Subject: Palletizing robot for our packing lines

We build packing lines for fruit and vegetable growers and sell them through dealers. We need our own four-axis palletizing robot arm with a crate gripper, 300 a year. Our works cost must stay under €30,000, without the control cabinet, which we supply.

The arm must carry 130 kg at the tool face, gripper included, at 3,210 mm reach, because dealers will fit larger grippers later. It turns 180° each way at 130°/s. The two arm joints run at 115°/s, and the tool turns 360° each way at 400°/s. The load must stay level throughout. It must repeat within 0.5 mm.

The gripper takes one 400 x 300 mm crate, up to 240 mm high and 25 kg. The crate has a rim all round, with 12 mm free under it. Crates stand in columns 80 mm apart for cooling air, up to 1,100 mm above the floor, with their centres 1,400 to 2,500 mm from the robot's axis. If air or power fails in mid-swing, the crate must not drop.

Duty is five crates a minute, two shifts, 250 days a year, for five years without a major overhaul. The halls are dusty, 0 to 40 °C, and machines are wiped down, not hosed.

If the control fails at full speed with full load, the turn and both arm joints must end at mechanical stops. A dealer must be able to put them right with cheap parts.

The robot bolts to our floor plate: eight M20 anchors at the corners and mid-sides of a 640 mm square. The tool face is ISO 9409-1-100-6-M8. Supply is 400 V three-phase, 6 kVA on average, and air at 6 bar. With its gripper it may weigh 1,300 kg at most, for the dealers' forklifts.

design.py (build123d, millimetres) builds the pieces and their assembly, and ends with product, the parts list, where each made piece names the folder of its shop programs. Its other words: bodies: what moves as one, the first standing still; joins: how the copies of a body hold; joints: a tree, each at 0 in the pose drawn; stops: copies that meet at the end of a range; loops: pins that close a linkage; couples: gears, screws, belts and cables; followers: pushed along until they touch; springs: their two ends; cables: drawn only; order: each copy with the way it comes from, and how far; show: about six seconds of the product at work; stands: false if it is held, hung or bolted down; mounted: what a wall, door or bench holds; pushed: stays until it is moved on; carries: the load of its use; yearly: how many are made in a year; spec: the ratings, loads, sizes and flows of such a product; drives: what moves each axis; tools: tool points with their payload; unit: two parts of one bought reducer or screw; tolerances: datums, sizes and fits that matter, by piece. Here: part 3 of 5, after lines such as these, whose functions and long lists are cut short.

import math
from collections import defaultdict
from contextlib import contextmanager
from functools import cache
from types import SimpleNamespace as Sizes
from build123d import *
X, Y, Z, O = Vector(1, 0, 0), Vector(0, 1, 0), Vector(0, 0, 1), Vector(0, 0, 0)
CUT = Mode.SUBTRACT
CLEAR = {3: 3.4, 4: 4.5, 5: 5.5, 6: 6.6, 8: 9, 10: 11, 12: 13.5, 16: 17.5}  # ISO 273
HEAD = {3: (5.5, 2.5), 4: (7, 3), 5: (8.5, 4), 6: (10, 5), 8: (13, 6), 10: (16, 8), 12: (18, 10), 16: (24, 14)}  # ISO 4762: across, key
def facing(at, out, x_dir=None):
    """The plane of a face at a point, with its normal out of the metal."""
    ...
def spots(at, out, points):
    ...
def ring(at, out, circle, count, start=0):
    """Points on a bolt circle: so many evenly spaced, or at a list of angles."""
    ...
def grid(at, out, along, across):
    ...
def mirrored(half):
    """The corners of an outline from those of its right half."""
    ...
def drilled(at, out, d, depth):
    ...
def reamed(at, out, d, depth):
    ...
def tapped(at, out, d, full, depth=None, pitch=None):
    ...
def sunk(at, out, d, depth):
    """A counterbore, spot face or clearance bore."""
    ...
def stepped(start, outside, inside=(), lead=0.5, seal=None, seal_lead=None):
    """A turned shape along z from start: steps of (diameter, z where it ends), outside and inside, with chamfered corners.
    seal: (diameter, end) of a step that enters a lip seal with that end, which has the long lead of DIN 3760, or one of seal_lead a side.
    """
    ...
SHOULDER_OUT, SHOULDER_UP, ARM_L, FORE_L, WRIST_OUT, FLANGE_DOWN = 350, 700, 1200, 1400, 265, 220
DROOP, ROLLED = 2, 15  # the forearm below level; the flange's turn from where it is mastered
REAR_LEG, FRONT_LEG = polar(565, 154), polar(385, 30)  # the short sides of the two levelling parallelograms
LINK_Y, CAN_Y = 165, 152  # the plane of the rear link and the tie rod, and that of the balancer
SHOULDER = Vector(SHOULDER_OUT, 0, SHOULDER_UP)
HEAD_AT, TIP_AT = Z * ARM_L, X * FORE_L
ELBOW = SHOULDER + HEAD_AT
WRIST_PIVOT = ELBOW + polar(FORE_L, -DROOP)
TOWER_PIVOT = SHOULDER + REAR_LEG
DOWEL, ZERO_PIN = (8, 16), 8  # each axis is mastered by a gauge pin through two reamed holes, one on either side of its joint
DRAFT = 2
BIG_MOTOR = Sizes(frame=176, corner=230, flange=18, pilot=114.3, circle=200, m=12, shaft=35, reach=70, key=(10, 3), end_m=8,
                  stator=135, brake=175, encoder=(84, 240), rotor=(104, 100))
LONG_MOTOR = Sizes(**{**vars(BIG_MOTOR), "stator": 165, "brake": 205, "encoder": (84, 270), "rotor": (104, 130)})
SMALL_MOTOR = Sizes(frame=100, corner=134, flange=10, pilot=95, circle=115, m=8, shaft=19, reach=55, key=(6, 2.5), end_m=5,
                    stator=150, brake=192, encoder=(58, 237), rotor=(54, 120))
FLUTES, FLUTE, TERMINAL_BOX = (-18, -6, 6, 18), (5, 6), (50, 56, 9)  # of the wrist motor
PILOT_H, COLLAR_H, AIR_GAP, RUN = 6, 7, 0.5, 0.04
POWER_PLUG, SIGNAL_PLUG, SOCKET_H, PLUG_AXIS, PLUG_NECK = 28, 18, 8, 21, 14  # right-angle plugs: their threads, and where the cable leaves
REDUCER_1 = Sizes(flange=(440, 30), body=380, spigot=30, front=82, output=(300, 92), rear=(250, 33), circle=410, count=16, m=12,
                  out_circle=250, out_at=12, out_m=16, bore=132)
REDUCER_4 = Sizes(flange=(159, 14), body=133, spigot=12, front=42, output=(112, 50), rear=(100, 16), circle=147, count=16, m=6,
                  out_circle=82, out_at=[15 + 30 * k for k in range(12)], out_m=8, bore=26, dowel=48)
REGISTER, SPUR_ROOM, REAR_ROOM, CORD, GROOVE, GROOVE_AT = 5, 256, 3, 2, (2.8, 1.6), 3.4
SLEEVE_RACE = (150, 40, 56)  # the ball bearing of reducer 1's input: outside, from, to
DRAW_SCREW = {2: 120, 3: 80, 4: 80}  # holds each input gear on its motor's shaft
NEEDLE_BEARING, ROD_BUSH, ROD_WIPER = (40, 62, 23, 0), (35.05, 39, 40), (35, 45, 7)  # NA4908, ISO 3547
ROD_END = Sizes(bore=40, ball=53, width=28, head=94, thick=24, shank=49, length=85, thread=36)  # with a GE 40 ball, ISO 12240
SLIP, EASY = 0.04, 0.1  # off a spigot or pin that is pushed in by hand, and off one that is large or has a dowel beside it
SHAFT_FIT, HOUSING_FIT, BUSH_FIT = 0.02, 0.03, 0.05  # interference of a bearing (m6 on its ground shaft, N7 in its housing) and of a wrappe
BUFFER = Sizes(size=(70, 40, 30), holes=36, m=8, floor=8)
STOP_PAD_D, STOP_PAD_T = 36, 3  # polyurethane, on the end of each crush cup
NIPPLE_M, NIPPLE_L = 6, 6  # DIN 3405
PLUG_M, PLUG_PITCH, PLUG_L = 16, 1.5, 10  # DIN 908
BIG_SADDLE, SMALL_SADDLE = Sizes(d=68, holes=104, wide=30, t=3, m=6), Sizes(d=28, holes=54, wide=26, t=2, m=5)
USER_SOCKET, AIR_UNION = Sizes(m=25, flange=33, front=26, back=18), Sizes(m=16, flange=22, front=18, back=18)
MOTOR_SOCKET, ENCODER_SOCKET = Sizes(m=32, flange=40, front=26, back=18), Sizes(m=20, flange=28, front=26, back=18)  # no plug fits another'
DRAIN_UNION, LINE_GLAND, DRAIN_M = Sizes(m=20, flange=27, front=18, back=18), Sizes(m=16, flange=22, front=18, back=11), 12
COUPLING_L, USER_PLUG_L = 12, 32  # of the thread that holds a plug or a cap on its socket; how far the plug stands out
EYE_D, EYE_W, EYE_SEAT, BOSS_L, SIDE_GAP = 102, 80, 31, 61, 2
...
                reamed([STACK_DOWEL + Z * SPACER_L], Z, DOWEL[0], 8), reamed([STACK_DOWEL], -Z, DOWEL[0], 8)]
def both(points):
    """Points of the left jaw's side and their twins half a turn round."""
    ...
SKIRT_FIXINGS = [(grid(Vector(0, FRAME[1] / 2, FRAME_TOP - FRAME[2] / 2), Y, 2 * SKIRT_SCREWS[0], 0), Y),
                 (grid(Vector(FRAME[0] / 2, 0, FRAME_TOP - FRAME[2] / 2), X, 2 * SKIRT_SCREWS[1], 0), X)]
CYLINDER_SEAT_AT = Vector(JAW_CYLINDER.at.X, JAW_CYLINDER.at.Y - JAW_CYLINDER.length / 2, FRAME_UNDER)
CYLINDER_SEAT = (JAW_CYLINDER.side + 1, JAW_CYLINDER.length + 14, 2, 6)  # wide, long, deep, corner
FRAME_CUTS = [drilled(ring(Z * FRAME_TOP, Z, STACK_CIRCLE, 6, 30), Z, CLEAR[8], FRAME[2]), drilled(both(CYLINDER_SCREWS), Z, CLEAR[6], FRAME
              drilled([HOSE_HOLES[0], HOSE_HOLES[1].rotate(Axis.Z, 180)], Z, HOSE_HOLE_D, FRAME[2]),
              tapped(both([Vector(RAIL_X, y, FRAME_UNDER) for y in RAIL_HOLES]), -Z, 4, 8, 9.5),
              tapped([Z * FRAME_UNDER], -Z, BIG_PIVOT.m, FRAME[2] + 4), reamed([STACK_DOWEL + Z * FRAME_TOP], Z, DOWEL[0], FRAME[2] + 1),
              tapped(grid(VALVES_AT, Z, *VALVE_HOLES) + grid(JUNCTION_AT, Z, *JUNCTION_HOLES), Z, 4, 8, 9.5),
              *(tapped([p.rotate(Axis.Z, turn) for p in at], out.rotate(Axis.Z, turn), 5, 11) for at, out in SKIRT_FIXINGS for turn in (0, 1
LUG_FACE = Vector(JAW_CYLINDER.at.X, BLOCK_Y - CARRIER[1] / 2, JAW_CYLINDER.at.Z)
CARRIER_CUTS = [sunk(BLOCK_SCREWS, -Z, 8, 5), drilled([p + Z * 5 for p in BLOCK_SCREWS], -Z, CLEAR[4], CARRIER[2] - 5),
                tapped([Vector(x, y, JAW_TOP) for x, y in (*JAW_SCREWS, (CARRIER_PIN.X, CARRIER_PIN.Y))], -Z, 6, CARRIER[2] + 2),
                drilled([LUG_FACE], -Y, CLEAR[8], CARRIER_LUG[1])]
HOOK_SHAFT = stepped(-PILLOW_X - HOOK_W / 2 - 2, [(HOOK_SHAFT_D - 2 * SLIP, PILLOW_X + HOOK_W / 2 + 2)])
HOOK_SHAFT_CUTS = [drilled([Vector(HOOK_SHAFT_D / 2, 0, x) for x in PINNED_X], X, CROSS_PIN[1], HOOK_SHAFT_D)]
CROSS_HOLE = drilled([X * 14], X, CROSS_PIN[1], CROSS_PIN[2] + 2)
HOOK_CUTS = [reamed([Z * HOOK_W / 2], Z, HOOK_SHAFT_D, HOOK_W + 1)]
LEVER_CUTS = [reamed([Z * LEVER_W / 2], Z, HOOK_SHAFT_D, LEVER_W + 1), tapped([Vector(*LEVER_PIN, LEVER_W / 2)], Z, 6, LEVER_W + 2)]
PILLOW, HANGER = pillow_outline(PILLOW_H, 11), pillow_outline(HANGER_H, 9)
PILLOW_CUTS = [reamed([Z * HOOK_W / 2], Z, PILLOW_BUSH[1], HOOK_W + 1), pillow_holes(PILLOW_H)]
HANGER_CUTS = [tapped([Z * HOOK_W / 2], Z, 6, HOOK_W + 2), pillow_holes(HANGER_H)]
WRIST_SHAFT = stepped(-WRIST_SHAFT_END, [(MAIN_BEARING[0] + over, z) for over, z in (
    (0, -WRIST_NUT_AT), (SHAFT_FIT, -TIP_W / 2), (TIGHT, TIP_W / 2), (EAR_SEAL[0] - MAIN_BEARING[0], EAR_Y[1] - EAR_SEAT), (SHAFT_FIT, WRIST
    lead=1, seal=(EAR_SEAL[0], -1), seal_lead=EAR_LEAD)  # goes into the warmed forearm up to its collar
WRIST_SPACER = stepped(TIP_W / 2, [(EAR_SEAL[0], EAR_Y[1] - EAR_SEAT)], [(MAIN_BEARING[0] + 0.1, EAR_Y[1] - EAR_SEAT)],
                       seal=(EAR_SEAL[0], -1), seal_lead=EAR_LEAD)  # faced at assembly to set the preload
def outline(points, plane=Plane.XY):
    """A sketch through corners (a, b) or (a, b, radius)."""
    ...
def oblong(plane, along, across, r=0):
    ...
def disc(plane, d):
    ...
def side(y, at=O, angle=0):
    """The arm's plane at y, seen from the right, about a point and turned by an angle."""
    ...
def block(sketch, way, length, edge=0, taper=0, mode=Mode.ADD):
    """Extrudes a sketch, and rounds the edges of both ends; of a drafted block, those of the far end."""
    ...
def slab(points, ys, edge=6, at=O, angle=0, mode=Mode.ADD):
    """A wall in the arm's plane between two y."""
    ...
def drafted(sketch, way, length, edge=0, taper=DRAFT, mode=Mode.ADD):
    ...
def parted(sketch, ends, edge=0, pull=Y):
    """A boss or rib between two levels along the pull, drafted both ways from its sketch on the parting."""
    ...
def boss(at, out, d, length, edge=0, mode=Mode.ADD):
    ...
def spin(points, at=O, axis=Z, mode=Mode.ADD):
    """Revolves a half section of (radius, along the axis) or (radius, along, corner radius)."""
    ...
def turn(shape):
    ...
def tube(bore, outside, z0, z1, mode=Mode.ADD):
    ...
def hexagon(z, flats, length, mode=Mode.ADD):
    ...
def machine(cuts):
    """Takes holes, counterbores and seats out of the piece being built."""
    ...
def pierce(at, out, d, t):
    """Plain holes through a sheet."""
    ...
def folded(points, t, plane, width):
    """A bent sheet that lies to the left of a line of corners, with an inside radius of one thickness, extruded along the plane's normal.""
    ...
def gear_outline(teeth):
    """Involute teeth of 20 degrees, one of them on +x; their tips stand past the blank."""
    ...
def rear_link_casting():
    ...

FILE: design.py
def make_rear_link():
    with BuildPart() as link:
        add(rear_link_casting())
        machine(REAR_LINK_CLAMPS + REAR_LINK_CUTS)
    return link.part


@cache
def tie_rod_casting():
    bay = FORE_L / TIE_BAYS
    with BuildPart() as rod:
        parted(oblong(side(0, TIP_AT / 2), FORE_L, TIE_DEPTH), (-TIE_W / 2, TIE_W / 2), edge=3)
        x, r, deep = TIE_HOLLOW
        for out in (Y, -Y):
            drafted(disc(side(0, Vector(x, 0, deep - r - TIE_DEPTH / 2)), 2 * r), out, TIE_W, taper=-DRAFT, mode=CUT)
        for k in range(TIE_BAYS):
            x0, x1 = max(k * bay + TIE_RIB / 2, TIE_END), min((k + 1) * bay - TIE_RIB / 2, FORE_L - TIE_END)
            for out in (Y, -Y):
                drafted(oblong(side(out.Y * TIE_W / 2, X * (x0 + x1) / 2), x1 - x0, TIE_DEPTH - 2 * TIE_FLANGE, 10), -out, (TIE_W - TIE_WEB) / 2, edge=4, taper=5, mode=CUT)
        for at in (O, TIP_AT):
            parted(disc(side(0, at), EYE_D), (-EYE_W / 2, EYE_W / 2))
    return rod.part


def make_tie_rod():
    with BuildPart() as rod:
        add(tie_rod_casting())
        machine(TIE_CLAMPS + TIE_CUTS)
    return rod.part


@cache
def bell_crank_casting():
    with BuildPart() as crank:
        parted(outline(BELL, side(CRANK_PARTING)), (CRANK_PARTING - CRANK_T / 2, CRANK_PARTING + CRANK_T / 2), edge=4)
        for out in (Y, -Y):
            for pocket in BELL_POCKETS:
                drafted(outline(pocket, side(CRANK_PARTING + out.Y * CRANK_T / 2)), -out, 11, edge=4, taper=5, mode=CUT)
        parted(disc(side(CRANK_PARTING), HUB_D), HUB_Y)
        for leg in (REAR_LEG, FRONT_LEG):
            parted(disc(side(CRANK_PARTING, leg), EYE_D), (EYE_FAR + SIDE_GAP, LINK_Y + PIN_FACE))
    return crank.part


def make_bell_crank():
    with BuildPart() as crank:
        add(bell_crank_casting())
        machine(BELL_CLAMPS + BELL_CUTS)
    return crank.part


def cup_outline(z, wall=0):
    """The plan of the cup round motor 4; its end walls thicken toward the parting."""
    half, wide, r, draft = (CUP_X[1] - CUP_X[0]) / 2 - wall, CUP_HALF - wall, CUP_CORNER - wall, -4 if wall else 4
    return outline(mirrored([(half, -wide, r), (half + draft, EAR_PARTING), (half + 0.75 * draft, wide, r)]), facing(Vector(sum(CUP_X) / 2, 0, z), Z))


@cache
def wrist_casting():
    with BuildPart() as wrist:
        # The cup round motor 4, whose rim sweeps up to the horn
        block(cup_outline(CUP_BOTTOM), Z, FRONT_LEG.Z - CUP_BOTTOM)
        block(cup_outline(CUP_FLOOR, CUP_WALL), Z, 300, edge=5, mode=CUT)
        block(outline(CUP_RIM, Plane.YZ), X, 400, mode=CUT)
        drafted(outline(CUP_BACK, side(-140)), Y, 280, taper=1.5, mode=CUT)
        parted(outline(HORN, side(EAR_PARTING)), (HORN_Y + 2, CUP_HALF - 1), edge=8)
        drafted(outline(HORN_POCKET, side(CUP_HALF)), -Y, 36, edge=6, mode=CUT)
        parted(disc(side(EAR_PARTING, FRONT_LEG), EYE_D), (HORN_Y, HORN_Y + BOSS_L))
        # The fork round the forearm's tip
        drafted(outline([(-80, -80), (135, -80), (135, 120), (-80, 120)], side(CUP_HALF)), -Y, CUP_HALF - EAR_Y[1] + 3, mode=CUT)
        for way in (1, -1):
            parted(disc(side(way * EAR_PARTING), 2 * EAR_R), sorted(way * y for y in EAR_Y))
            parted(outline(EAR_ARM, side(way * EAR_PARTING)), sorted((way * (EAR_Y[0] + 4), way * (EAR_Y[1] - 3))), edge=6)
    return wrist.part


def make_wrist_housing():
    with BuildPart() as wrist:
        add(wrist_casting())
        machine(WRIST_CLAMPS + WRIST_CUTS)
    return wrist.part


@cache
def gear_case_casting():
    with BuildPart() as case:
        spin(GEAR_CASE_DRUM)
        spin(SWELLING, SWELLING_AT)
    return case.part


def make_wrist_gear_case():
    with BuildPart() as case:
        add(gear_case_casting())
        spin([(0, 0), *(p for p in GEAR_CASE.outside if 2 * p[0] <= GEAR_CASE_FOOT[0]), (0, GEAR_CASE.end)])  # the turned foot and neck
        spin([(0, 0), *GEAR_CASE.inside, (0, GEAR_CASE.end)], mode=CUT)
        machine(GEAR_CASE_CUTS)
    return case.part


@cache
def balancer_skin():
    with BuildPart() as can:
        for z in (-SPRING_Z, SPRING_Z):
            spin([(0, CAN_REAR), (CAN_D / 2, CAN_REAR), (CAN_D / 2, CAN_FRONT - 4, 26), (0, CAN_FRONT)], Z * z, X)
        block(oblong(facing(X * CAN_REAR, X), WAIST, 2 * SPRING_Z), X, CAN_FRONT - CAN_REAR - 6)
        block(oblong(facing(X * CAN_REAR, X), *CAN_FLANGE[:2], CAN_FLANGE[3]), X, CAN_FLANGE[2])
        block(oblong(facing(X * CAN_FLOOR, X), *CAN_RIB), X, CAN_NOSE - CAN_FLOOR)
        parted(disc(side(0), CAN_BOSS_D), (-CAN_BOSS, CAN_BOSS))
    return can.part


@cache
def balancer_room(past=0):
    with BuildPart() as room:
        for z in (-SPRING_Z, SPRING_Z):
            boss(Vector(CAN_FLOOR, 0, z), -X, CAN_BORE, CAN_FLOOR - CAN_REAR + past)
        block(oblong(facing(X * CAN_FLOOR, X), WAIST_ROOM, 2 * SPRING_Z), -X, CAN_FLOOR - CAN_REAR + past)
        for z in (-SPRING_Z, SPRING_Z):
            for d, high in SPIGOTS:
                boss(Vector(CAN_FLOOR, 0, z), -X, d, high, mode=CUT)
    return room.part

def make_balancer_housing():
    with BuildPart() as can:
        add(balancer_skin())
        add(balancer_room(), mode=CUT)
        machine(CAN_CLAMPS + CAN_CUTS)
    return can.part


# ---------------------------------------------------------------- turned pieces


def make_link_pin():
    with BuildPart() as pin:
        turn(LINK_PIN)
        machine(CAP_HOLES + PULLER_HOLE)
    return pin.part


def make_tower_pin():
    with BuildPart() as pin:
        turn(TOWER_PIN)
        machine(CAP_HOLES + PULLER_HOLE)
    return pin.part


def make_tower_sleeve():
    with BuildPart() as sleeve:
        turn(TOWER_SLEEVE)
    return sleeve.part


def make_trunnion_pin():
    with BuildPart() as pin:
        turn(TRUNNION_PIN)
        machine(CAP_HOLES + PULLER_HOLE)
    return pin.part


def make_crank_pin():
    with BuildPart() as pin:
        turn(CRANK_PIN)
    return pin.part


def make_stop_pin():
    with BuildPart() as pin:
        turn(STOP_PIN)
    return pin.part


def make_striker_pin():
    with BuildPart() as pin:
        turn(STRIKER_PIN)
    return pin.part


def cup_blank(cup):
    return stepped(0, [(cup.d - EASY, cup.length)])


def cup_hole(cup):
    return [drilled([Z * cup.length], Z, CLEAR[CUP_M], cup.floor)]


def crush_cup(cup, cuts):
    with BuildPart() as crush:
        turn(cup_blank(cup))
        machine([sunk([O], -Z, cup.bore, cup.length - cup.floor), *cuts])
    return crush.part


def make_turn_crush_cup():
    return crush_cup(TURN_CUP, TURN_CUP_TAP)


def make_shoulder_crush_cup():
    return crush_cup(SHOULDER_CUP, cup_hole(SHOULDER_CUP))


def make_elbow_crush_cup():
    return crush_cup(ELBOW_CUP, cup_hole(ELBOW_CUP))


def make_link_cap():
    with BuildPart() as cap:
        turn(LINK_CAP)
        machine(CAP_HOLES + NIPPLE_HOLE)
    return cap.part


def make_pivot_cap():
    with BuildPart() as cap:
        turn(BIG_CAP)
        machine(BIG_CAP_HOLES + NIPPLE_HOLE)
    return cap.part


def make_elbow_axle():
    with BuildPart() as axle:
        turn(ELBOW_AXLE)
        machine(AXLE_HOLES)
    return axle.part


def make_wrist_shaft():
    with BuildPart() as shaft:
        turn(WRIST_SHAFT)
    return shaft.part


def make_wrist_spacer():
    with BuildPart() as spacer:
        turn(WRIST_SPACER)
    return spacer.part


def make_cable_tube():
    with BuildPart() as pipe:
        turn(CABLE_TUBE)
        machine(TUBE_HOLES)
    return pipe.part


def make_centre_gear():
    with BuildPart() as gear:
        turn(CENTRE_GEAR)
        block(gear_outline(WHEEL_TEETH), Z, CENTRE_GEAR.end, mode=Mode.INTERSECT)
        machine(GEAR_HOLES)
    return gear.part


def make_pinion():
    with BuildPart() as gear:
        turn(PINION)
        block(disc(Plane.XY, 100) - gear_outline(PINION_TEETH), Z, GEAR_W + 2, mode=CUT)
        block(oblong(facing(X * KEYWAY_TO / 2, Z), KEYWAY_TO, BIG_MOTOR.key[0]), Z, PINION_L, mode=CUT)
    return gear.part


def make_tool_flange():
    with BuildPart() as flange:
        turn(TOOL_FLANGE)
        machine(TOOL_FLANGE_CUTS)
    return flange.part


def make_gripper_adapter():
    with BuildPart() as adapter:
        turn(ADAPTER)
        machine(ADAPTER_CUTS)
    return adapter.part


def make_gripper_spacer():
    with BuildPart() as spacer:
        turn(GRIPPER_SPACER)
        machine(SPACER_HOLES)
    return spacer.part


def make_hook_shaft():
    with BuildPart() as shaft:
        turn(HOOK_SHAFT)
        machine(HOOK_SHAFT_CUTS)
    return shaft.part


def make_balancer_rod():
    with BuildPart() as rod:
        turn(BALANCER_ROD)
    return rod.part


def make_outer_spring():
    with BuildPart() as spring:
        tube(SPRING.outer - 2 * SPRING.wire, SPRING.outer, 0, SPRING.fitted)
    return spring.part


def make_inner_spring():
    with BuildPart() as spring:
        tube(INNER_SPRING.outer - 2 * INNER_SPRING.wire, INNER_SPRING.outer, 0, INNER_SPRING.fitted)
    return spring.part


# ---------------------------------------------------------------- milled pieces


def yoke_outline():
    with BuildSketch() as yoke:
        with Locations((0, -SPRING_Z), (0, SPRING_Z)):
            Circle(YOKE_D / 2)
        Rectangle(YOKE_WAIST, 2 * SPRING_Z)
        fillet(yoke.vertices().filter_by(lambda v: abs(v.Y) < SPRING_Z / 2), 12)
        Rectangle(YOKE_FLATS, 2 * (SPRING_Z + YOKE_D), mode=Mode.INTERSECT)
    return yoke.sketch


def groove_path(way):
    """The middle of the cutter that grooves one end of the yoke for its guide strip."""
    ends = [(Y * way * (GROOVE_R + GUIDE_STRIP.cutter / 2)).rotate(Axis.Z, k * GUIDE_STRIP.arc / 2) + Y * way * SPRING_Z for k in (1, 0, -1)]
    return Edge.make_three_point_arc(*ends)


def make_balancer_yoke():
    with BuildPart() as yoke:
        block(yoke_outline(), -Z, YOKE_T)
        for way in (-1, 1):
            for d, high in SPIGOTS:
                boss(Y * way * SPRING_Z, Z, d, high)
            with BuildSketch(Plane.XY.offset(GUIDE_STRIP.z)):
                SlotArc(groove_path(way), GUIDE_STRIP.cutter)
            extrude(amount=GUIDE_STRIP.groove / 2, both=True, mode=CUT)
        machine(YOKE_CUTS)
    return yoke.part


def stop_block_outline():
    return oblong(Plane.XY.offset(-STOP_BLOCK.sunk), *STOP_BLOCK.size, STOP_BLOCK.corner)


def make_stop_block():
    with BuildPart() as stop:
        extrude(stop_block_outline(), STOP_BLOCK.sunk + STOP_BLOCK.high)
        machine(STOP_BLOCK_CUTS)
    return stop.part


def make_stop_dog():
    with BuildPart() as dog:
        extrude(outline(mirrored(DOG)), DOG_T / 2, both=True)
        machine(DOG_CUTS)
    return dog.part


def make_jaw_rocker():
    with BuildPart() as rocker:
        extrude(outline(ROCKER), ROCKER_T / 2, both=True)
        machine(ROCKER_CUTS)
    return rocker.part


def jaw_link_outline():
    return oblong(Plane.XY, JAW_LINK_L + JAW_LINK_W, JAW_LINK_W, JAW_LINK_W / 2 - 1)


def make_jaw_link():
    with BuildPart() as link:
        extrude(jaw_link_outline(), JAW_LINK_T / 2, both=True)
        machine(JAW_LINK_CUTS)
    return link.part


def make_gripper_frame():
    with BuildPart() as frame:
        block(oblong(facing(Z * FRAME_TOP, Z), *FRAME[:2], 3), -Z, FRAME[2])
        for at in both([CYLINDER_SEAT_AT]):
            block(oblong(facing(at, Z), *CYLINDER_SEAT[:2], CYLINDER_SEAT[3]), Z, CYLINDER_SEAT[2], mode=CUT)
        tube(STACK_PILOT - 2 * PILOT_GROOVE[0], STACK_PILOT, FRAME_TOP - PILOT_GROOVE[1], FRAME_TOP, mode=CUT)
        machine(FRAME_CUTS)
    return frame.part


def carrier_outlines():
    lug_at = Vector(LUG_FACE.X, LUG_FACE.Y + CARRIER_LUG[1] / 2, CARRIER_TOP)
    return oblong(facing(Vector(0, BLOCK_Y, CARRIER_TOP), Z), *CARRIER[:2], 3), oblong(facing(lug_at, Z), *CARRIER_LUG[:2])


def make_jaw_carrier():
    bar, lug = carrier_outlines()
    with BuildPart() as carrier:
        block(bar, -Z, CARRIER[2])
        block(lug, Z, CARRIER_LUG[2])
        machine(CARRIER_CUTS)
    return carrier.part


def make_hook():
    with BuildPart() as hook:
        extrude(outline(HOOK), HOOK_W / 2, both=True)
        machine([*HOOK_CUTS, CROSS_HOLE])
    return hook.part


def make_hook_lever():
    with BuildPart() as lever:
        extrude(outline(LEVER), LEVER_W / 2, both=True)
        machine([*LEVER_CUTS, CROSS_HOLE])
    return lever.part


def make_shaft_pillow():
    with BuildPart() as pillow:
        extrude(outline(PILLOW), HOOK_W / 2, both=True)
        machine(PILLOW_CUTS)
    return pillow.part


def make_cylinder_hanger():
    with BuildPart() as hanger:
        extrude(outline(HANGER), HOOK_W / 2, both=True)
        machine(HANGER_CUTS)
    return hanger.part


# ---------------------------------------------------------------- sheet pieces

TOP, PLATE_TOP = Z * SHEET, Z * PLATE
PANEL_TAPS = [tapped([p for at, s in INLETS.items() for p in grid(Vector(*at, PLATE), Z, *s.holes)], Z, 4, PLATE + 2)]
POST_TAPS = [tapped(grid(Vector(POST_X, POST_SADDLE, POST_Z), X, BIG_SADDLE.holes, 0), X, BIG_SADDLE.m, POST_T + 2)]
SERVICE_TAPS = [tapped(grid(SERVICE_SADDLE, -Y, 0, SMALL_SADDLE.holes), -Y, SMALL_SADDLE.m, PLATE + 2)]
STAY_TAPS = [tapped([STAY_SADDLE + STAY_RUN.cross(Y) * way * BIG_SADDLE.holes / 2 for way in (-1, 1)], Y, BIG_SADDLE.m, PLATE + 2)]
MASTER_REAMS = [reamed(grid(PLATE_TOP, Z, MASTER_DOWELS, 0), Z, DOWEL[0], PLATE + 1),
                reamed([Vector(0, 15 - MASTER_PLATE[1] - PLATE, MASTER_R - RIM_LUG_R)], -Y, ZERO_PIN, PLATE + 1)]
PILLOWS = [HOOK_SHAFT_AT + X * x for x in (-PILLOW_X, PILLOW_X)]
JAW_FIXINGS = [p for at in (*PILLOWS, Vector(HANGER_X, 0, HANGER_AT.Z)) for p in grid(Vector(at.X, JAW_Y + JAW_T, at.Z), Y, 0, PILLOW_HOLES)]
JAW_TAPS = [tapped(JAW_FIXINGS, Y, 5, JAW_T + 2), *(tapped(at, out, 5, JAW_T + 2) for out, _, at in CRATE_STOPS)]


def make_connector_plate():
    with BuildPart() as plate:
        block(oblong(Plane.XY, *PANEL, 6), Z, PLATE)
        for at, s in INLETS.items():
            block(oblong(facing(Vector(at), Z), *s.window, 2), Z, PLATE, mode=CUT)
        for points, d in ((PANEL_SCREWS, CLEAR[6]), (PANEL_USER, USER_SOCKET.m + 0.5), (PANEL_AIR, AIR_UNION.m + 0.5), (PANEL_DRAIN, DRAIN_UNION.m + 0.5)):
            pierce(spots(PLATE_TOP, Z, points), Z, d, PLATE)
        machine(PANEL_TAPS)
    return plate.part


def make_battery_cover():
    (w, h, deep), t, foot = (BATTERY_COVER[0] / 2, BATTERY_COVER[1] / 2, BATTERY_COVER[2]), COVER_T, BATTERY_SCREWS[-1][1] + 8
    with BuildPart() as cover:
        folded([(-foot, 0), (t - h, 0), (t - h, deep - t), (h - t, deep - t), (h - t, 0), (foot, 0)], t, Plane.YZ.offset(2 * t - w), 2 * w - 4 * t)
        folded([(t - w, 1), (t - w, deep - t), (w - t, deep - t), (w - t, 1)], t, Plane.XZ.offset(2 * t - h), 2 * h - 4 * t)
        pierce(spots(Z * t, Z, BATTERY_SCREWS), Z, 6.5, t)
    return cover.part


def make_mastering_bracket():
    wide, high, lip = MASTER_PLATE
    with BuildPart() as bracket:
        folded([(15 - high, -lip), (15 - high, 0), (15, 0)], PLATE, Plane.YZ.offset(-wide / 2), wide)
        pierce(grid(PLATE_TOP, Z, MASTER_HOLES, 0), Z, CLEAR[6], PLATE)
        machine(MASTER_REAMS)
    return bracket.part


def make_sleeve_stay():
    with BuildPart() as stay:
        block(outline(STAY, side(STAY_SADDLE.Y)), -Y, PLATE)
        pierce(STAY_SCREWS, -Y, CLEAR[6], PLATE)
        machine(STAY_TAPS)
    return stay.part


def power_socket(motor):
    return Vector(0, motor.frame / 2 + TERMINAL_BOX[2] * (motor is SMALL_MOTOR), 35 - motor.stator)


def signal_socket(motor):
    return Vector(0, motor.encoder[0] / 2 + 2, -(motor.brake + motor.encoder[1]) / 2)


def make_plug_hood():
    floor, w, t = BIG_MOTOR.frame / 2, HOOD_W / 2 - COVER_T, COVER_T
    roof = floor + HOOD_H - t
    with BuildPart() as hood:
        folded([(-HOOD_FOOT, floor), (-w, floor), (-w, roof), (w, roof), (w, floor), (HOOD_FOOT, floor)], t,
               Plane.XY.offset(HOOD_Z[1] + 2 * t), HOOD_Z[0] - HOOD_Z[1] - 2 * t)
        folded([(floor, HOOD_Z[1] + t), (roof, HOOD_Z[1] + t), (roof, HOOD_Z[0])][::-1], t, Plane.YZ.offset(t - w), 2 * (w - t))
        pierce([p + Y * t for p in HOOD_SCREWS], Y, 5.5, t)
        block(oblong(facing(power_socket(LONG_MOTOR) + X * (w - t), X), 2 * PLUG_AXIS + HOOD_SLOT, HOOD_SLOT, 13), X, HOOD_FOOT, mode=CUT)
    return hood.part


def make_balancer_end_plate():
    with BuildPart() as plate:
        block(oblong(Plane.XY, *CAN_FLANGE[:2], CAN_FLANGE[3]), Z, END_PLATE_T)
        pierce(spots(O, -Z, END_SCREWS), -Z, CLEAR[8] + 0.5, END_PLATE_T)
        machine(JACK_TAPS)
    return plate.part


def make_hatch_cover():
    with BuildPart() as cover:
        block(oblong(Plane.XY, *HATCH, 8), Z, SHEET)
        pierce(grid(TOP, Z, *HATCH_SCREWS), Z, CLEAR[5], SHEET)
    return cover.part


def make_encoder_guard():
    wall, foot = GUARD_W / 2 - SHEET, BIG_MOTOR.frame / 2
    hat = [(y, z) for z, y in mirrored([(foot, GUARD_FOOT_Y), (wall, GUARD_FOOT_Y), (wall, GUARD_Y + SHEET)])]
    with BuildPart() as guard:
        folded(hat[::-1], SHEET, Plane.YZ.offset(GUARD_X[0]), GUARD_X[1] - GUARD_X[0])
        block(outline(GUARD_PLAN, Plane.XY.offset(-foot)), Z, 2 * foot, mode=Mode.INTERSECT)
        pierce([Y * GUARD_Y], -Y, GUARD_HOLE, SHEET)
        pierce([Vector(p.Y, GUARD_FOOT_Y, p.X) for p in GUARD_TAPS.at], Y, 6.5, SHEET)
    return guard.part


def make_sleeve_post():
    with BuildPart() as post:
        folded([(POST_SCREWS[0].X - 12, ROOT_Y - POST_T), (POST_X - POST_T, ROOT_Y - POST_T), (POST_X - POST_T, POST_END)], POST_T, Plane.XY.offset(POST_Z - POST_W / 2), POST_W)
        pierce(POST_SCREWS, Y, CLEAR[6], POST_T)
        machine(POST_TAPS)
    return post.part


def on_elbow_plate(points):
    return [Vector(ELBOW_PLATE_X, *p) for p in points]


def make_elbow_plate():
    x, y = ELBOW_PLATE_X - PLATE, ELBOW_PAD.Y - PLATE
    with BuildPart() as plate:
        folded([(ELBOW_PAD.X - 45, y), (x, y), (x, ELBOW_PLATE_END)], PLATE, Plane.XY.offset(-150), 300)
        block(outline(ELBOW_PLATE, Plane.YZ), X, FORE_L, mode=Mode.INTERSECT)
        pierce(spots(ELBOW_PAD, -Y, ELBOW_SCREWS), Y, CLEAR[6], PLATE)
        for points, s in ((ELBOW_SOCKETS, USER_SOCKET), (ELBOW_MOTOR, MOTOR_SOCKET), (ELBOW_ENCODER, ENCODER_SOCKET), (ELBOW_UNIONS, AIR_UNION)):
            pierce(on_elbow_plate(points), X, s.m + 0.5, PLATE)
    return plate.part


def make_clamp_plate():
    with BuildPart() as plate:
        block(oblong(Plane.XY, *CLAMP_PLATE, 6), Z, SHEET)
        pierce(grid(TOP, Z, *CLAMP_SCREWS), Z, CLEAR[6], SHEET)
        pierce(grid(TOP, Z, 0, SMALL_SADDLE.holes), Z, CLEAR[5], SHEET)
    return plate.part


def make_service_bracket():
    y = -CUP_HALF - PLATE
    with BuildPart() as bracket:
        folded([(y, SERVICE_TOP), (y, SERVICE_SHELF + PLATE), (SERVICE_OUT, SERVICE_SHELF + PLATE)], PLATE, Plane.YZ.offset(SERVICE_X[0]), SERVICE_X[1] - SERVICE_X[0])
        slab([(0, -SERVICE_TOP), (SHELF_FROM, -SERVICE_TOP, 6), (SHELF_FROM, -100), (0, -100)], (-200, 0), edge=0, mode=CUT)
        pierce(SERVICE_SCREWS, Y, CLEAR[6], PLATE)
        pierce([SERVICE_SOCKET], -Z, USER_SOCKET.m + 0.5, PLATE)
        pierce(SERVICE_UNIONS, -Z, AIR_UNION.m + 0.5, PLATE)
        machine(SERVICE_TAPS)
    return bracket.part


def make_hose_strut():
    with BuildPart() as strut:
        folded([(0, STRUT[0][1]), (0, -PLATE), (STRUT_SCREWS[0][1] + 9, -PLATE)], PLATE, Plane.YZ.offset(STRUT_TAB[0]), STRUT_TAB[1] - STRUT_TAB[0])
        slab(STRUT, (-PLATE, 0), edge=0)
        pierce(spots(O, Z, STRUT_SCREWS), Z, CLEAR[5], PLATE)
        pierce(STRUT_GLANDS, Y, LINE_GLAND.m + 0.5, PLATE)
    return strut.part


def make_tray_floor():
    with BuildPart() as floor:
        boss(O, -Z, TRAY_D - 2 * TRAY_T, TRAY_FLOOR_T)
        pierce([*ring(O, Z, STACK_CIRCLE, 6, 30), STACK_DOWEL], Z, CLEAR[8], TRAY_FLOOR_T)
        pierce([O], Z, STACK_PILOT + 0.3, TRAY_FLOOR_T)
        pierce([Vector(*TRAY_HOLE)], Z, TRAY_HOLE_D, TRAY_FLOOR_T)
    return floor.part


def make_tray_rim():
    with BuildPart() as rim:
        tube(TRAY_D - 2 * TRAY_T, TRAY_D, 0, TRAY_H)
    return rim.part


def make_gripper_skirt():
    x, y = FRAME[0] / 2, FRAME[1] / 2
    with BuildPart() as skirt:
        folded([(-x, y), (x, y), (x, -y + 0.5)], SKIRT_T, Plane.XY.offset(FRAME_TOP + 2 - SKIRT_H), SKIRT_H)
        for at, out in SKIRT_FIXINGS:
            pierce(at, -out, 6.5, SKIRT_T)
    return skirt.part


def hook_windows(y, t):
    for x in HOOK_X:
        block(oblong(side(y, Vector(x, 0, HOOK_WINDOW_Z)), *HOOK_WINDOW, 1.5), Y, t, mode=CUT)


def make_right_jaw():
    flat, outer = JAW_W - 4 * JAW_T, JAW_W / 2
    with BuildPart() as jaw:
        folded([(JAW_SCREWS[0][1] - 12, JAW_TOP - JAW_T), (JAW_Y, JAW_TOP - JAW_T), (JAW_Y, JAW_BOTTOM)], JAW_T, Plane.YZ.offset(2 - flat / 2), flat - 4)
        folded([(-outer, JAW_Y + JAW_EDGE), (-outer, JAW_Y), (outer, JAW_Y), (outer, JAW_Y + JAW_EDGE)], JAW_T,
               Plane.XY.offset(JAW_BOTTOM), FRAME_TOP - SKIRT_H - 2 - JAW_BOTTOM)
        hook_windows(JAW_Y, JAW_T)
        pierce(spots(Z * JAW_TOP, Z, JAW_SCREWS), Z, CLEAR[6], JAW_T)
        machine(JAW_TAPS)
    return jaw.part


def make_left_jaw():
    with BuildPart() as jaw:
        add(make_right_jaw())
        for x in HOOK_X:
            block(oblong(side(JAW_Y, Vector(x, 0, JAW_SLOT_Z)), *JAW_SLOT, 3), Y, JAW_T, mode=CUT)
    return jaw.part


def make_crate_stop():
    s, x = CRATE_STOP, JAW_W / 2
    with BuildPart() as stop:
        folded([(x, JAW_Y + JAW_EDGE), (x, JAW_Y), (s.x, JAW_Y), (s.x, s.reach)], JAW_T, Plane.XY.offset(-s.high / 2), s.high)
        pierce(grid(Vector(x + JAW_T, s.hole_y, 0), X, 0, s.holes), X, CLEAR[5], JAW_T)
    return stop.part


def make_jaw_pad():
    with BuildPart() as rubber:
        block(oblong(side(JAW_Y, Z * (PAD_BOTTOM + PAD[1] / 2)), *PAD[:2], 3), -Y, PAD[2])
        hook_windows(JAW_Y - PAD[2], PAD[2])
    return rubber.part


def make_battery_board():
    with BuildPart() as board:
        block(oblong(Plane.XY, *BOARD[:2]), Z, BOARD[2])
        pierce(grid(O, -Z, *BOARD_HOLES), -Z, 3.2, BOARD[2])
    return board.part

# ---------------------------------------------------------------- bought pieces


def make_screw(m, length):
    with BuildPart() as screw:
        turn(stepped(-length, [(m, 0), (HEAD[m][0], m)], lead=0))
        chamfer(screw.edges().sort_by(Axis.Z)[-1], m / 12)
        hexagon(0.45 * m, HEAD[m][1], m, mode=CUT)
    return screw.part


def make_button_screw():
    with BuildPart() as screw:
        spin([(0, -10), (2.5, -10), (2.5, 0), (4.75, 0), (4.75, 0.4), (3.6, 2.75, 2.5), (0, 2.75)])
        hexagon(1, 3, 2, mode=CUT)
    return screw.part


def make_spring_pin(bore, outside, length):
    with BuildPart() as pin:
        turn(stepped(0, [(outside, length)], lead=0.4))
        boss(O, Z, bore, length, mode=CUT)
        block(oblong(facing(X * outside / 2, Z), outside, 0.3), Z, length, mode=CUT)
    return pin.part


def make_shoulder_screw(s):
    with BuildPart() as screw:
        turn(stepped(-s.thread, [(s.m, 0), (s.d - RUN, s.length), (s.head[0], s.length + s.head[1])], lead=0))
        hexagon(s.length + s.key / 2, s.key, s.head[1], mode=CUT)
    return screw.part


def make_dowel(d, length):
    with BuildPart() as pin:
        turn(stepped(0, [(d, length)], lead=d / 10))
    return pin.part


def make_grease_nipple():
    with BuildPart() as nipple:
        hexagon(0, 7, 3)
        boss(O, -Z, NIPPLE_M, NIPPLE_L)
        spin([(0, 1.5), (2.5, 3), (0, 3)], mode=CUT)
    return nipple.part


def make_hole_plug():
    with BuildPart() as plug:
        turn(HOLE_PLUG)
    return plug.part


def make_guide_strip():
    s = GUIDE_STRIP
    section = oblong(Plane((Y * (GROOVE_R + s.t / 2)).rotate(Axis.Z, -s.arc / 2), x_dir=Z, z_dir=X.rotate(Axis.Z, -s.arc / 2)), s.wide, s.t)
    with BuildPart() as strip:
        revolve(section, Axis.Z, s.arc)
    return strip.part


def make_stop_pad():
    with BuildPart() as cushion:
        boss(O, Z, STOP_PAD_D, STOP_PAD_T)
    return cushion.part


def make_cup_plug(cup):
    with BuildPart() as cushion:
        turn(stepped(-CUP_PLUG_L, [(cup.bore, 0), (STOP_PAD_D, STOP_PAD_T)]))
    return cushion.part


def make_tube_bushing():
    s = BUSHING
    with BuildPart() as bushing:
        spin([(s.bore / 2, -s.spigot, 2), (TUBE_BORE / 2, -s.spigot, 1), (TUBE_BORE / 2, 0), (s.flange / 2, 0), (s.flange / 2, s.high, 1.5), (s.bore / 2, s.high, 7)])
    return bushing.part


def make_drain_fitting():
    with BuildPart() as fitting:
        turn(stepped(-9, [(DRAIN_M, 0), (18, 22)], [(8, 22)]))
        hexagon(0, 19, 8)
        boss(O, Z, 8, 8, mode=CUT)
    return fitting.part


def make_plain_ring(bore, outside, width):
    with BuildPart() as washer:
        tube(bore, outside, 0, width)
    return washer.part


def make_pillow_bush():
    bore, outside, length = PILLOW_BUSH
    with BuildPart() as bush:
        turn(stepped(-length / 2, [(outside + BUSH_FIT, length / 2)], [(bore, length / 2)], lead=0.3))
    return bush.part


def make_earth_lug():
    with BuildPart() as lug:
        block(oblong(facing(X * 6, Z), 24, 12, 5), Z, LUG_T)
        boss(LUG_MOUTH, -X, 2 * LUG_MOUTH.Z - LUG_T / 2, 10)
        pierce([O], -Z, 6.4, LUG_T)
    return lug.part


def make_nut(m, flats, high):
    with BuildPart() as nut:
        hexagon(0, flats, high)
        boss(O, Z, m, high, mode=CUT)
    return nut.part


def make_locknut(m, outside, width, _):
    with BuildPart() as nut:
        spin([(m / 2, 0), (outside / 2 - 4, 0), (outside / 2, 2.3), (outside / 2, width), (m / 2, width)])
        with PolarLocations(outside / 2, 4):
            Box(5, 6, 3 * width, mode=CUT)
    return nut.part


def raceway(bore, outside, width, taper, play=0):
    middle, rise = (bore + 2 * outside) // 3 / 2 - play / 2, width / 2 * math.tan(math.radians(taper))
    return [(middle - rise, 0), (middle + rise, width)]


def make_inner_ring(bore, outside, width, taper):
    with BuildPart() as cone:
        spin([(bore / 2, width), (bore / 2, 0), *raceway(bore, outside, width, taper, RUN)])
    return cone.part


def make_outer_ring(bore, outside, width, taper):
    with BuildPart() as cup:
        spin([(outside / 2, width), (outside / 2, 0), *raceway(bore, outside, width, taper)])
    return cup.part


def ball_race(bore, outside, width, play=0):
    r = (bore + outside) / 4 - play / 2
    return [(r, 0), (r, width / 4 + play), (r + 2, width / 4 + play), (r + 2, 3 * width / 4 - play), (r, 3 * width / 4 - play), (r, width)]


def make_ball_inner_ring(bore, outside, width):
    with BuildPart() as inner:
        spin([(bore / 2, width), (bore / 2, 0), *ball_race(bore, outside, width, RUN)])
    return inner.part


def make_ball_outer_ring(bore, outside, width):
    with BuildPart() as outer:
        spin([(outside / 2, width), (outside / 2, 0), *ball_race(bore, outside, width)])
    return outer.part


def make_lip_seal(bore, outside, width):
    a, b = bore / 2, outside / 2
    with BuildPart() as seal:
        spin([(a + 1, 0), (b, 0), (b, width), (b - 2, width), (b - 2, 2), (a + 3, 2), (a + 2.5, width - 1), (a, width - 1), (a, width - 3)])
    return seal.part


def make_rod_wiper():
    a, b, width = ROD_WIPER[0] / 2, ROD_WIPER[1] / 2, ROD_WIPER[2]
    with BuildPart() as wiper:
        spin([(a + 1.5, 0), (b, 0), (b, width), (a, width), (a, width - 1.5), (a + 1.5, width - 3)])
    return wiper.part


def make_o_ring(spigot):
    with BuildPart() as seal:
        Torus(spigot / 2 - GROOVE[1] + CORD / 2, CORD / 2)
    return seal.part


def o_ring_groove(spigot, z):
    tube(spigot - 2 * GROOVE[1], spigot + 2, z - GROOVE[0] / 2, z + GROOVE[0] / 2, mode=CUT)


def motor_section(motor, z):
    """The square frame, with its corners scalloped for the four screws."""
    a, b = motor.frame / 2, motor.circle / 2 / math.sqrt(2) - 1.2 * motor.m - 1
    corner = [(a, b, 3), (b, b, motor.m), (b, a, 3)]
    return outline([(*tuple(Vector(x, y).rotate(Axis.Z, turned))[:2], r) for turned in (0, 90, 180, 270) for x, y, r in corner], Plane.XY.offset(z))


def motor_flutes(motor, start, end):
    """The cooling grooves along each side of the frame."""
    for out in (X, Y, -X, -Y):
        for across in FLUTES:
            block(oblong(Plane(out * motor.frame / 2 + Z.cross(out) * across - Z * start, x_dir=out, z_dir=Z), *FLUTE), -Z, end - start, mode=CUT)


def make_motor_stator(motor):
    with BuildPart() as stator:
        block(oblong(Plane.XY, motor.frame, motor.frame), -Z, motor.flange)
        boss(O, -Z, motor.corner, motor.flange, mode=Mode.INTERSECT)
        pierce(ring(O, Z, motor.circle, 4, 45), Z, CLEAR[motor.m], motor.flange)
        block(motor_section(motor, -motor.flange), -Z, motor.stator - motor.flange)
        boss(O, Z, motor.pilot - SLIP, PILOT_H)
        o_ring_groove(motor.pilot, GROOVE_AT)
        boss(power_socket(motor), Y, POWER_PLUG, SOCKET_H)
        boss(-Z * motor.stator, Z, motor.rotor[0] + 2 * AIR_GAP, motor.rotor[1] + 10, mode=CUT)
        boss(Z * PILOT_H, -Z, motor.shaft + 5 + RUN, motor.stator, mode=CUT)
        if motor is SMALL_MOTOR:
            motor_flutes(motor, motor.flange + 6, motor.stator)
            block(oblong(facing(power_socket(motor), Y), *TERMINAL_BOX[:2], 4), -Y, TERMINAL_BOX[2] + 3, edge=1)
        if motor is LONG_MOTOR:
            machine([tapped(HOOD_SCREWS, Y, 4, 12)])
    return stator.part


def make_motor_rotor(motor):
    core = 5 - motor.stator
    with BuildPart() as rotor:
        turn(stepped(-motor.brake - 20, [(12, -motor.brake + 2), (motor.shaft, core), (motor.rotor[0], core + motor.rotor[1]),
                                         (motor.shaft + 5, COLLAR_H), (motor.shaft, motor.reach)], lead=0))
        block(oblong(facing(Vector(motor.shaft / 2, 0, COLLAR_H + 8), Z), 2 * motor.key[1], motor.key[0]), Z, motor.reach - COLLAR_H - 12)
        machine([tapped([Z * motor.reach], Z, motor.end_m, 20)])
    return rotor.part


def make_motor_brake(motor):
    with BuildPart() as brake:
        block(motor_section(motor, -motor.stator), -Z, motor.brake - motor.stator, edge=1.5)
        if motor is SMALL_MOTOR:
            motor_flutes(motor, motor.stator, motor.brake)
        if motor is BIG_MOTOR:
            machine([GUARD_TAPS])
        boss(-Z * motor.stator, -Z, motor.shaft + RUN, motor.brake, mode=CUT)
    return brake.part


def make_motor_encoder(motor):
    with BuildPart() as encoder:
        drafted(disc(facing(-Z * motor.brake, -Z), motor.encoder[0]), -Z, motor.encoder[1] - motor.brake, edge=5, taper=1)
        boss(-Z * motor.encoder[1], Z, motor.encoder[0] - 24, 1, mode=CUT)
        block(oblong(facing(signal_socket(motor), Y), 28, 28, 3), -Y, 10)
        boss(signal_socket(motor), Y, SIGNAL_PLUG, SOCKET_H)
        boss(-Z * motor.brake, -Z, 12 + RUN, 22, mode=CUT)
    return encoder.part


def make_motor_plug(thread):
    with BuildPart() as plug:
        spin([(0, SOCKET_H), (thread / 2, SOCKET_H), (thread / 2, 0), (thread / 2 + 4, 0), (thread / 2 + 4, SOCKET_H + 2),
              (thread / 2 + 1, SOCKET_H + 2), (thread / 2 + 1, PLUG_AXIS + thread / 2, 4), (0, PLUG_AXIS + thread / 2)])
        boss(Z * PLUG_AXIS, X, thread * 0.75, thread + PLUG_NECK)
    return plug.part


def make_reducer_case(unit):
    race = unit.output[0] + RUN
    with BuildPart() as case:
        turn(stepped(-unit.spigot, [(unit.body - EASY, 0), (unit.flange[0], unit.flange[1]), (unit.body, unit.front)],
                     [(race, 4), (race - 20, unit.front - 24), (race, unit.front)], lead=1))
        o_ring_groove(unit.body, -2 * GROOVE_AT)
        pierce(ring(O, -Z, unit.circle, unit.count), -Z, CLEAR[unit.m], unit.flange[1])
    return case.part


def output_taps(unit):
    return tapped(ring(Z * unit.output[1], Z, unit.out_circle, unit.out_at), Z, unit.out_m, max(2 * unit.out_m, 18))


def make_reducer_output(unit):
    d, face = unit.output
    with BuildPart() as carrier:
        turn(stepped(-unit.rear[1], [(unit.rear[0], -unit.spigot), (d - SLIP, 3.9), (d - 21, unit.front - 23.9), (d - EASY, face)], lead=0.5))
        boss(-Z * unit.rear[1], Z, unit.bore, unit.rear[1] + face - (0 if unit is REDUCER_1 else 6), mode=CUT)
        if unit is REDUCER_1:
            tube(GEAR_CIRCLE, SLEEVE_RACE[0], SLEEVE_RACE[1] - RUN, SLEEVE_RACE[2] + RUN, mode=CUT)
        if unit is REDUCER_4:
            machine([sunk([Vector(0, unit.dowel, face)], Z, DOWEL[0], 9)])
        machine([output_taps(unit)])
    return carrier.part


def gear_tip(motor, axis):
    return motor.reach + DRAW_SCREW[axis] - 2 * motor.end_m - 1


def make_input_gear(motor, unit, axis):
    tip, to = gear_tip(motor, axis), motor.shaft / 2 + motor.key[1] + 0.3
    with BuildPart() as gear:
        turn(stepped(COLLAR_H, [(motor.shaft + 15, motor.reach + 8), (motor.shaft, tip - 16), (unit.bore - 2, tip)],
                     [(motor.shaft, motor.reach + 2), (CLEAR[motor.end_m], tip)]))
        block(oblong(facing(X * to / 2, Z), to, motor.key[0]), Z, motor.reach, mode=CUT)
    return gear.part


SLEEVE_TAPS = tapped(ring(O, Z, GEAR_CIRCLE, 6), Z, 8, 16)


def make_input_sleeve():
    with BuildPart() as sleeve:
        turn(stepped(-120, [(REDUCER_1.bore - RUN, 0), (GEAR_PILOT - SLIP, GEAR_PILOT_H)], [(GEAR_BORE, GEAR_PILOT_H)]))
        tube(GEAR_CIRCLE, SLEEVE_RACE[0] - RUN, *(TURRET_SEAT - GEAR_Z - z for z in SLEEVE_RACE[1:]))
        machine([SLEEVE_TAPS])
    return sleeve.part


def make_rod_end():
    e = ROD_END
    with BuildPart() as eye:
        boss(-Y * e.thick / 2, Y, e.head, e.thick)
        boss(-X * e.length, X, e.shank, e.thread + 10)
        boss(-Y * e.thick, Y, e.ball + RUN, 2 * e.thick, mode=CUT)
        boss(-X * e.length, X, ROD_D, e.thread, mode=CUT)
    return eye.part


def make_buffer():
    holes = grid(Z * BUFFER.size[2], Z, BUFFER.holes, 0)
    with BuildPart() as buffer:
        drafted(oblong(Plane.XY, *BUFFER.size[:2], 8), Z, BUFFER.size[2], edge=3)
        machine([sunk(holes, Z, 15, BUFFER.size[2] - BUFFER.floor), drilled(holes, Z, CLEAR[BUFFER.m], BUFFER.size[2])])
    return buffer.part


def make_grease_plug():
    with BuildPart() as plug:
        turn(stepped(-PLUG_L, [(PLUG_M, 0), (PLUG_M + 5, 3)], lead=0))
        hexagon(-4, 8, 8, mode=CUT)
    return plug.part


def make_saddle(s):
    r, end = s.d / 2, s.holes / 2 + 2 * s.m - 2
    inside = [(-end, 0), (-r, 0, 2 * s.t), (-r, s.d, r - 0.5), (r, s.d, r - 0.5), (r, 0, 2 * s.t), (end, 0)]
    outside = [(end, s.t), (r + s.t, s.t, s.t), (r + s.t, s.d + s.t, r + s.t - 0.5), (-r - s.t, s.d + s.t, r + s.t - 0.5), (-r - s.t, s.t, s.t), (-end, s.t)]
    with BuildPart() as saddle:
        extrude(outline(inside + outside, Plane.XZ), s.wide / 2, both=True)
        pierce(grid(O, -Z, s.holes, 0), -Z, CLEAR[s.m], s.t)
    return saddle.part


def coupling_d(s):
    return s.flange - 3


def make_bulkhead(s):
    with BuildPart() as socket:
        turn(stepped(-s.back, [(s.m, 0), (s.flange - 4, 10), (coupling_d(s), s.front)]))
        hexagon(0, s.flange - 2, 5)
        if s is DRAIN_UNION:
            boss(Z * s.front, -Z, PLUG_M, PLUG_L + 3, mode=CUT)
        if s in (DRAIN_UNION, LINE_GLAND):
            boss(Z * s.front, -Z, 8, s.front + s.back, mode=CUT)
    return socket.part


def make_socket_cap():
    with BuildPart() as cap:
        turn(stepped(-COUPLING_L, [(coupling_d(USER_SOCKET) + 6, 3), (14, 5)], lead=1))
        boss(O, -Z, coupling_d(USER_SOCKET), COUPLING_L, mode=CUT)
    return cap.part


def make_user_plug(s):
    d = coupling_d(s)
    with BuildPart() as plug:
        turn(stepped(-COUPLING_L, [(d + 5, 3), (d - 2, 20), (d - 6, USER_PLUG_L)], lead=1))
        boss(O, -Z, d, COUPLING_L, mode=CUT)
    return plug.part


def make_inlet(s):
    with BuildPart() as socket:
        block(oblong(Plane.XY, *s.size[:2], 4), Z, s.flange)
        block(oblong(Plane.XY, s.window[0] + 2, s.window[1], 4), Z, s.size[2])
        block(oblong(Plane.XY, s.window[0] - 4, s.window[1] - 4, 2), -Z, 18)
        block(oblong(Plane.XY.offset(s.size[2]), s.window[0] - 4, s.window[1] - 6, 2), -Z, 16, mode=CUT)
        pierce(grid(O, -Z, *s.holes), -Z, CLEAR[4], s.flange)
    return socket.part


def make_tray_grommet():
    with BuildPart() as grommet:
        turn(stepped(-TRAY_FLOOR_T - 3, [(TRAY_HOLE_D + 3, -TRAY_FLOOR_T), (TRAY_HOLE_D, 0), (TRAY_HOLE_D + 8, 3)], [(TRAY_HOLE_D - 14, 3)]))
    return grommet.part


def make_standoff():
    with BuildPart() as post:
        hexagon(0, 5.5, BOARD_LIFT)
        boss(O, -Z, 3, 6)
        boss(Z * BOARD_LIFT, -Z, 3, 7, mode=CUT)
    return post.part


def make_cell_pack():
    with BuildPart() as pack:
        block(oblong(Plane.XY, *CELL_PACK[:2], 4), Z, CELL_PACK[2])
        block(oblong(Plane.XY, CELL_HOLES + 9, 12, 3), Z, 2)
        pierce(grid(O, -Z, CELL_HOLES, 0), -Z, CLEAR[3], 2)
    return pack.part


def rail_section(y, play=0):
    w, h = RAIL[0] / 2 + play, RAIL[2] + play
    half = [(w, 0), (w, -5 - play), (w - 2, -7 - play), (w - 2, -9 + play), (w, -11 + play), (w, -h)]
    return outline(half + [(-a, b) for a, b in reversed(half)], side(y))


def make_guide_rail():
    holes = [Vector(0, y, -RAIL[2]) for y in RAIL_HOLES]
    with BuildPart() as rail:
        block(rail_section(-RAIL[1] / 2), Y, RAIL[1])
        machine([sunk(holes, -Z, 7.5, 5), drilled(holes, -Z, CLEAR[4], RAIL[2])])
    return rail.part


BLOCK_TAPS = tapped(grid(-Z * BLOCK_H, -Z, *BLOCK_HOLES), -Z, 4, 7)


def make_guide_block():
    with BuildPart() as carriage:
        block(oblong(Plane.XY.offset(-BLOCK_H), *BLOCK), Z, BLOCK_H - 4.3)
        block(rail_section(-BLOCK[1], RUN), Y, 2 * BLOCK[1], mode=CUT)
        machine([BLOCK_TAPS])
    return carriage.part


JAW_CYLINDER_TAPS = tapped(grid(Vector(0, -JAW_CYLINDER.length / 2, JAW_CYLINDER.side / 2), Z, *JAW_CYLINDER.holes), Z, 6, 9)
JAW_ROD_TAP = tapped([LUG_FACE - JAW_CYLINDER.at], Y, 8, 15)
PISTON_T, END_WALL = 10, 16


def make_jaw_cylinder():
    c = JAW_CYLINDER
    with BuildPart() as barrel:
        block(oblong(side(0), c.side, c.side, 5), -Y, c.length)
        boss(-Y * END_WALL, -Y, c.bore, PISTON_T + JAW_OPEN + JAW_SQUEEZE, mode=CUT)
        block(oblong(side(0), c.lock[0], c.lock[0], 5), Y, c.lock[1])  # the sprung ring that cocks on the rod until the opening air frees it
        boss(Y * c.lock[1], -Y, c.rod + RUN, END_WALL + c.lock[1], mode=CUT)
        machine([JAW_CYLINDER_TAPS])
    return barrel.part


def make_jaw_piston():
    with BuildPart() as piston:
        boss(-Y * (END_WALL + JAW_OPEN), -Y, JAW_CYLINDER.bore - RUN, PISTON_T)
        boss(-Y * (END_WALL + JAW_OPEN), Y, JAW_CYLINDER.rod, END_WALL + JAW_OPEN + JAW_ROD_TAP.at[0].Y)
        machine([JAW_ROD_TAP])
    return piston.part


def cylinder_eye():
    bore, outside, wide = HOOK_CYLINDER.eye
    boss(-X * (wide / 2 - 0.1), X, outside, wide - 0.2)
    boss(-X * wide, X, bore, 2 * wide, mode=CUT)


def make_hook_cylinder():
    c = HOOK_CYLINDER
    with BuildPart() as barrel:
        block(oblong(Plane.XY.offset(-c.neck), c.side, c.side, 5), -Z, c.length)
        for angle in (0, 90, 180):  # slots for the reed switches
            block(oblong(facing((X * c.side / 2).rotate(Axis.Z, angle), Z), 4, 4), -Z, c.neck + c.length, mode=CUT)
        for down in (END_WALL - 4, c.length - END_WALL + 4):  # seams of the end caps
            plane = Plane.XY.offset(-c.neck - down)
            block(disc(plane, 2 * c.side) - oblong(plane, c.side - 1, c.side - 1, 4.5), Z, 0.6, mode=CUT)
        for way in (-1, 1):  # the reed switches, one for each end of the stroke
            block(oblong(facing(Vector(way * c.side / 2, 0, -c.neck - 50 + way * c.stroke / 2), Z), 6, 6, 1), -Z, 24)
        block(oblong(Plane.XY, c.eye[2] - 2, c.eye[1] - 4), -Z, c.neck)
        boss(Vector(0, c.side / 2 - 3, END_WALL - c.neck - c.length), Y, *c.lock, edge=1)  # the sprung bolt that locks the piston when the hooks are shut
        cylinder_eye()
        boss(-Z * (c.neck + c.length - END_WALL), Z, c.bore, PISTON_T + c.stroke, mode=CUT)
        boss(-Z * (c.neck + c.length), Z, c.rod + RUN, END_WALL, mode=CUT)
    return barrel.part


def make_hook_piston():
    c = HOOK_CYLINDER
    top = c.span - c.neck - c.length + END_WALL + c.stroke
    with BuildPart() as piston:
        turn(stepped(0, [(c.eye[2] - 2, 16), (c.rod, top), (c.bore - RUN, top + PISTON_T)], lead=0))
        cylinder_eye()
    return piston.part


# The valves' ports: place and way out
JAW_PORTS = {hand: [(out * VALVES[0] / 2 + Vector(0, y, 12), out) for y in (-12, -26)] for hand, out in (("left", X), ("right", -X))}
HOOK_PORTS = {"left": [(Vector(x, VALVES[1] / 2, 12), Y) for x in (-14, -24)], "right": [(Vector(x, -VALVES[1] / 2, 22), -Y) for x in (-21, -7)]}
AIR_INLET, PORT_DEPTH = (Vector(-VALVES[0] / 2, 10, 20), -X), 3


def make_valve_block():
    with BuildPart() as valves:
        block(oblong(Plane.XY, *VALVES[:2], 2), Z, VALVES[2])
        block(oblong(Plane.XY.offset(VALVES[2]), 1, VALVES[1]), -Z, 6, mode=CUT)
        machine([sunk(grid(Z * VALVES[2], Z, *VALVE_HOLES), Z, 8, VALVES[2] - 10), drilled(grid(O, -Z, *VALVE_HOLES), -Z, CLEAR[4], 10)])
        machine([sunk([at], out, 7, PORT_DEPTH) for ports in (*JAW_PORTS.values(), *HOOK_PORTS.values()) for at, out in ports])
        machine([sunk([AIR_INLET[0]], AIR_INLET[1], 9, PORT_DEPTH)])
        machine([sunk([Vector(x, -VALVES[1] / 2, 10) for x in (-20, 0, 20)], -Y, 10, PORT_DEPTH)])  # exhausts and a spare supply port
    return valves.part


SPARE_ENTRIES, ENTRY_M = grid(Vector(JUNCTION[0] / 2 + 1, 0, JUNCTION[2] / 2), X, 44, 0), 20


def make_entry_plug():
    with BuildPart() as plug:
        turn(stepped(-6, [(ENTRY_M, 0), (ENTRY_M + 6, 3)]))
        block(oblong(Plane.XY.offset(1.5), 16, 2), Z, 2, mode=CUT)
    return plug.part


def make_junction_box():
    with BuildPart() as box:
        drafted(oblong(Plane.XY, *JUNCTION[:2], 5), Z, JUNCTION[2], edge=2, taper=0.5)
        for at in SPARE_ENTRIES:
            boss(at, -X, 30, 4)
        machine([sunk(SPARE_ENTRIES, X, ENTRY_M, 9)])
        boss(Vector(0, 2 - JUNCTION[1] / 2, JUNCTION[2] / 2), -Y, 20, 24, edge=2)
        machine([sunk(grid(Z * JUNCTION[2], Z, *JUNCTION_HOLES), Z, 8, JUNCTION[2] - 10), drilled(grid(O, -Z, *JUNCTION_HOLES), -Z, CLEAR[4], 10)])
    return box.part


# ---------------------------------------------------------------- places, in the order of assembly

HERE = Location()
ROBOT = Rot(0, 0, -90)  # the arm reaches toward -y
ARM, BELL_CRANK, WRIST = ROBOT * Pos(SHOULDER), ROBOT * Pos(ELBOW), ROBOT * Pos(WRIST_PIVOT)
FORE = BELL_CRANK * Rot(0, DROOP, 0)
REAR_LINK, TIE_ROD = ROBOT * Pos(TOWER_PIVOT + Y * LINK_Y), BELL_CRANK * Pos(FRONT_LEG + Y * LINK_Y) * Rot(0, DROOP, 0)
TRUNNIONS, GRIPPER = ROBOT * Pos(TRUNNION), WRIST * Pos(WRIST_OUT, 0, -FLANGE_DOWN) * Rot(0, 0, ROLLED)
BALANCER = TRUNNIONS * Rot(0, -X.get_angle(ROD_LINE), 0)
ROLL_CASE = WRIST * Pos(ROLL_AT - Z * GEAR_CASE_L)
JAWS = {"left": GRIPPER, "right": GRIPPER * Rot(0, 0, 180)}
PLACES, BODIES, JOINS, BENCHES, SCREWS = defaultdict(list), defaultdict(list, base=[]), [], [[]], {}


def on(at, out, x_dir=None):
    return facing(at, out, x_dir).location


def point(frame, at):
    return [round(v, 4) for v in (frame * Pos(at)).position]


def heading(frame, way):
    return [round(v, 6) for v in (frame * Pos(way.normalized())).position - frame.position]


def place(piece, body, frame, wheres=(HERE,)):
    """Sets copies of a piece on a body, and gives their names."""
    names = [f"{piece}-{len(PLACES[piece]) + k + 1}" for k in range(len(wheres))]
    PLACES[piece] += [frame * where for where in wheres]
    BODIES[body] += names
    return names


def put(names, frame=None, way=None, travel=0):
    BENCHES[-1].append({"put": names, "from": heading(frame, way), "travel": travel} if travel else {"put": names})


def fit(piece, body, frame, wheres=(HERE,), way=None, travel=0, join=None):
    names = place(piece, body, frame, wheres)
    put(names, frame, way, travel)
    JOINS.extend([name, *join] for name in names if join)
    return names[0]


def fit_on(piece, body, frame, points, out, travel=40, x_dir=None, join=None):
    return fit(piece, body, frame, [on(at, out, x_dir) for at in points], out, travel, join)


def screw(m, length, body, frame, points, out, under_head=0, travel=0, locked=False):
    piece = f"Screw M{m}x{length}" + " with thread lock" * (locked or length <= 16)
    SCREWS[piece] = f"ISO4762 M{m}x{length}"
    fit_on(piece, body, frame, [at + out * under_head for at in points], out, travel or length + 2)


@contextmanager
def bench(name, frame, way, travel):
    """What is built aside and then put on as one."""
    BENCHES.append([])
    yield
    steps = BENCHES.pop()
    BENCHES[-1].append({"group": name, "steps": steps})
    put(["@" + name], frame, way, travel)


def bearing(kind, frame, at, out, shaft_body, housing_body, housing):
    """A bearing pressed down to a shoulder; gives its inner ring."""
    inner, outer = (place(f"{kind} {half} ring", body, frame, [on(at, out)]) for half, body in (("inner", shaft_body), ("outer", housing_body)))
    put(inner + outer, frame, out, 60)
    JOINS.append([*outer, housing, "press"])
    return inner[0]


def reducer(axis, unit, frame, case_body, output_body, turned=0):
    with bench(f"reducer {axis}", frame, Z, 450):
        parts = place(f"Reducer {axis} case", case_body, frame) + place(f"Reducer {axis} output", output_body, frame, [Rot(0, 0, turned)])
        put(parts + (place("Reducer 1 input sleeve", "centre gear", ROBOT, [Pos(Z * GEAR_Z)]) if axis == 1 else []))
        fit(f"Reducer {axis} O-ring", case_body, frame, [Pos(-Z * 2 * GROOVE_AT)], -Z, 80)
        if axis == 1:
            fit("Centre gear", "centre gear", ROBOT, [Pos(Z * GEAR_Z)], Z, 40)
            screw(8, 30, "centre gear", ROBOT, GEAR_HOLES[0].at, Z, GEAR_Z, locked=True)
            inner, outer = (place(f"Gear bearing {half} ring", body, ROBOT, [Pos(Z * GEAR_ROOF)]) for half, body in (("inner", "centre gear"), ("outer", case_body)))
            put(inner + outer, ROBOT, Z, 30)
            JOINS.append([*inner, "Centre gear-1", "press"])
    screw(unit.m, {12: 55, 6: 25}[unit.m], case_body, frame, ring(O, Z, unit.circle, unit.count), Z, unit.flange[1])


MOTORS = {1: ROBOT * on(MOTOR_1_AT, -Z, -Y), 2: ARM * on(Y * MOTOR_2_Y, Y, -X), 3: FORE * on(Y * MOTOR_3_Y, Y, -Z), 4: ROLL_CASE * on(Z * GEAR_CASE.end, -Z)}
PLUG_WAYS = {1: (-X, -X), 2: (X, X), 3: (X, X), 4: (-X, -X)}
OUTLETS = {}
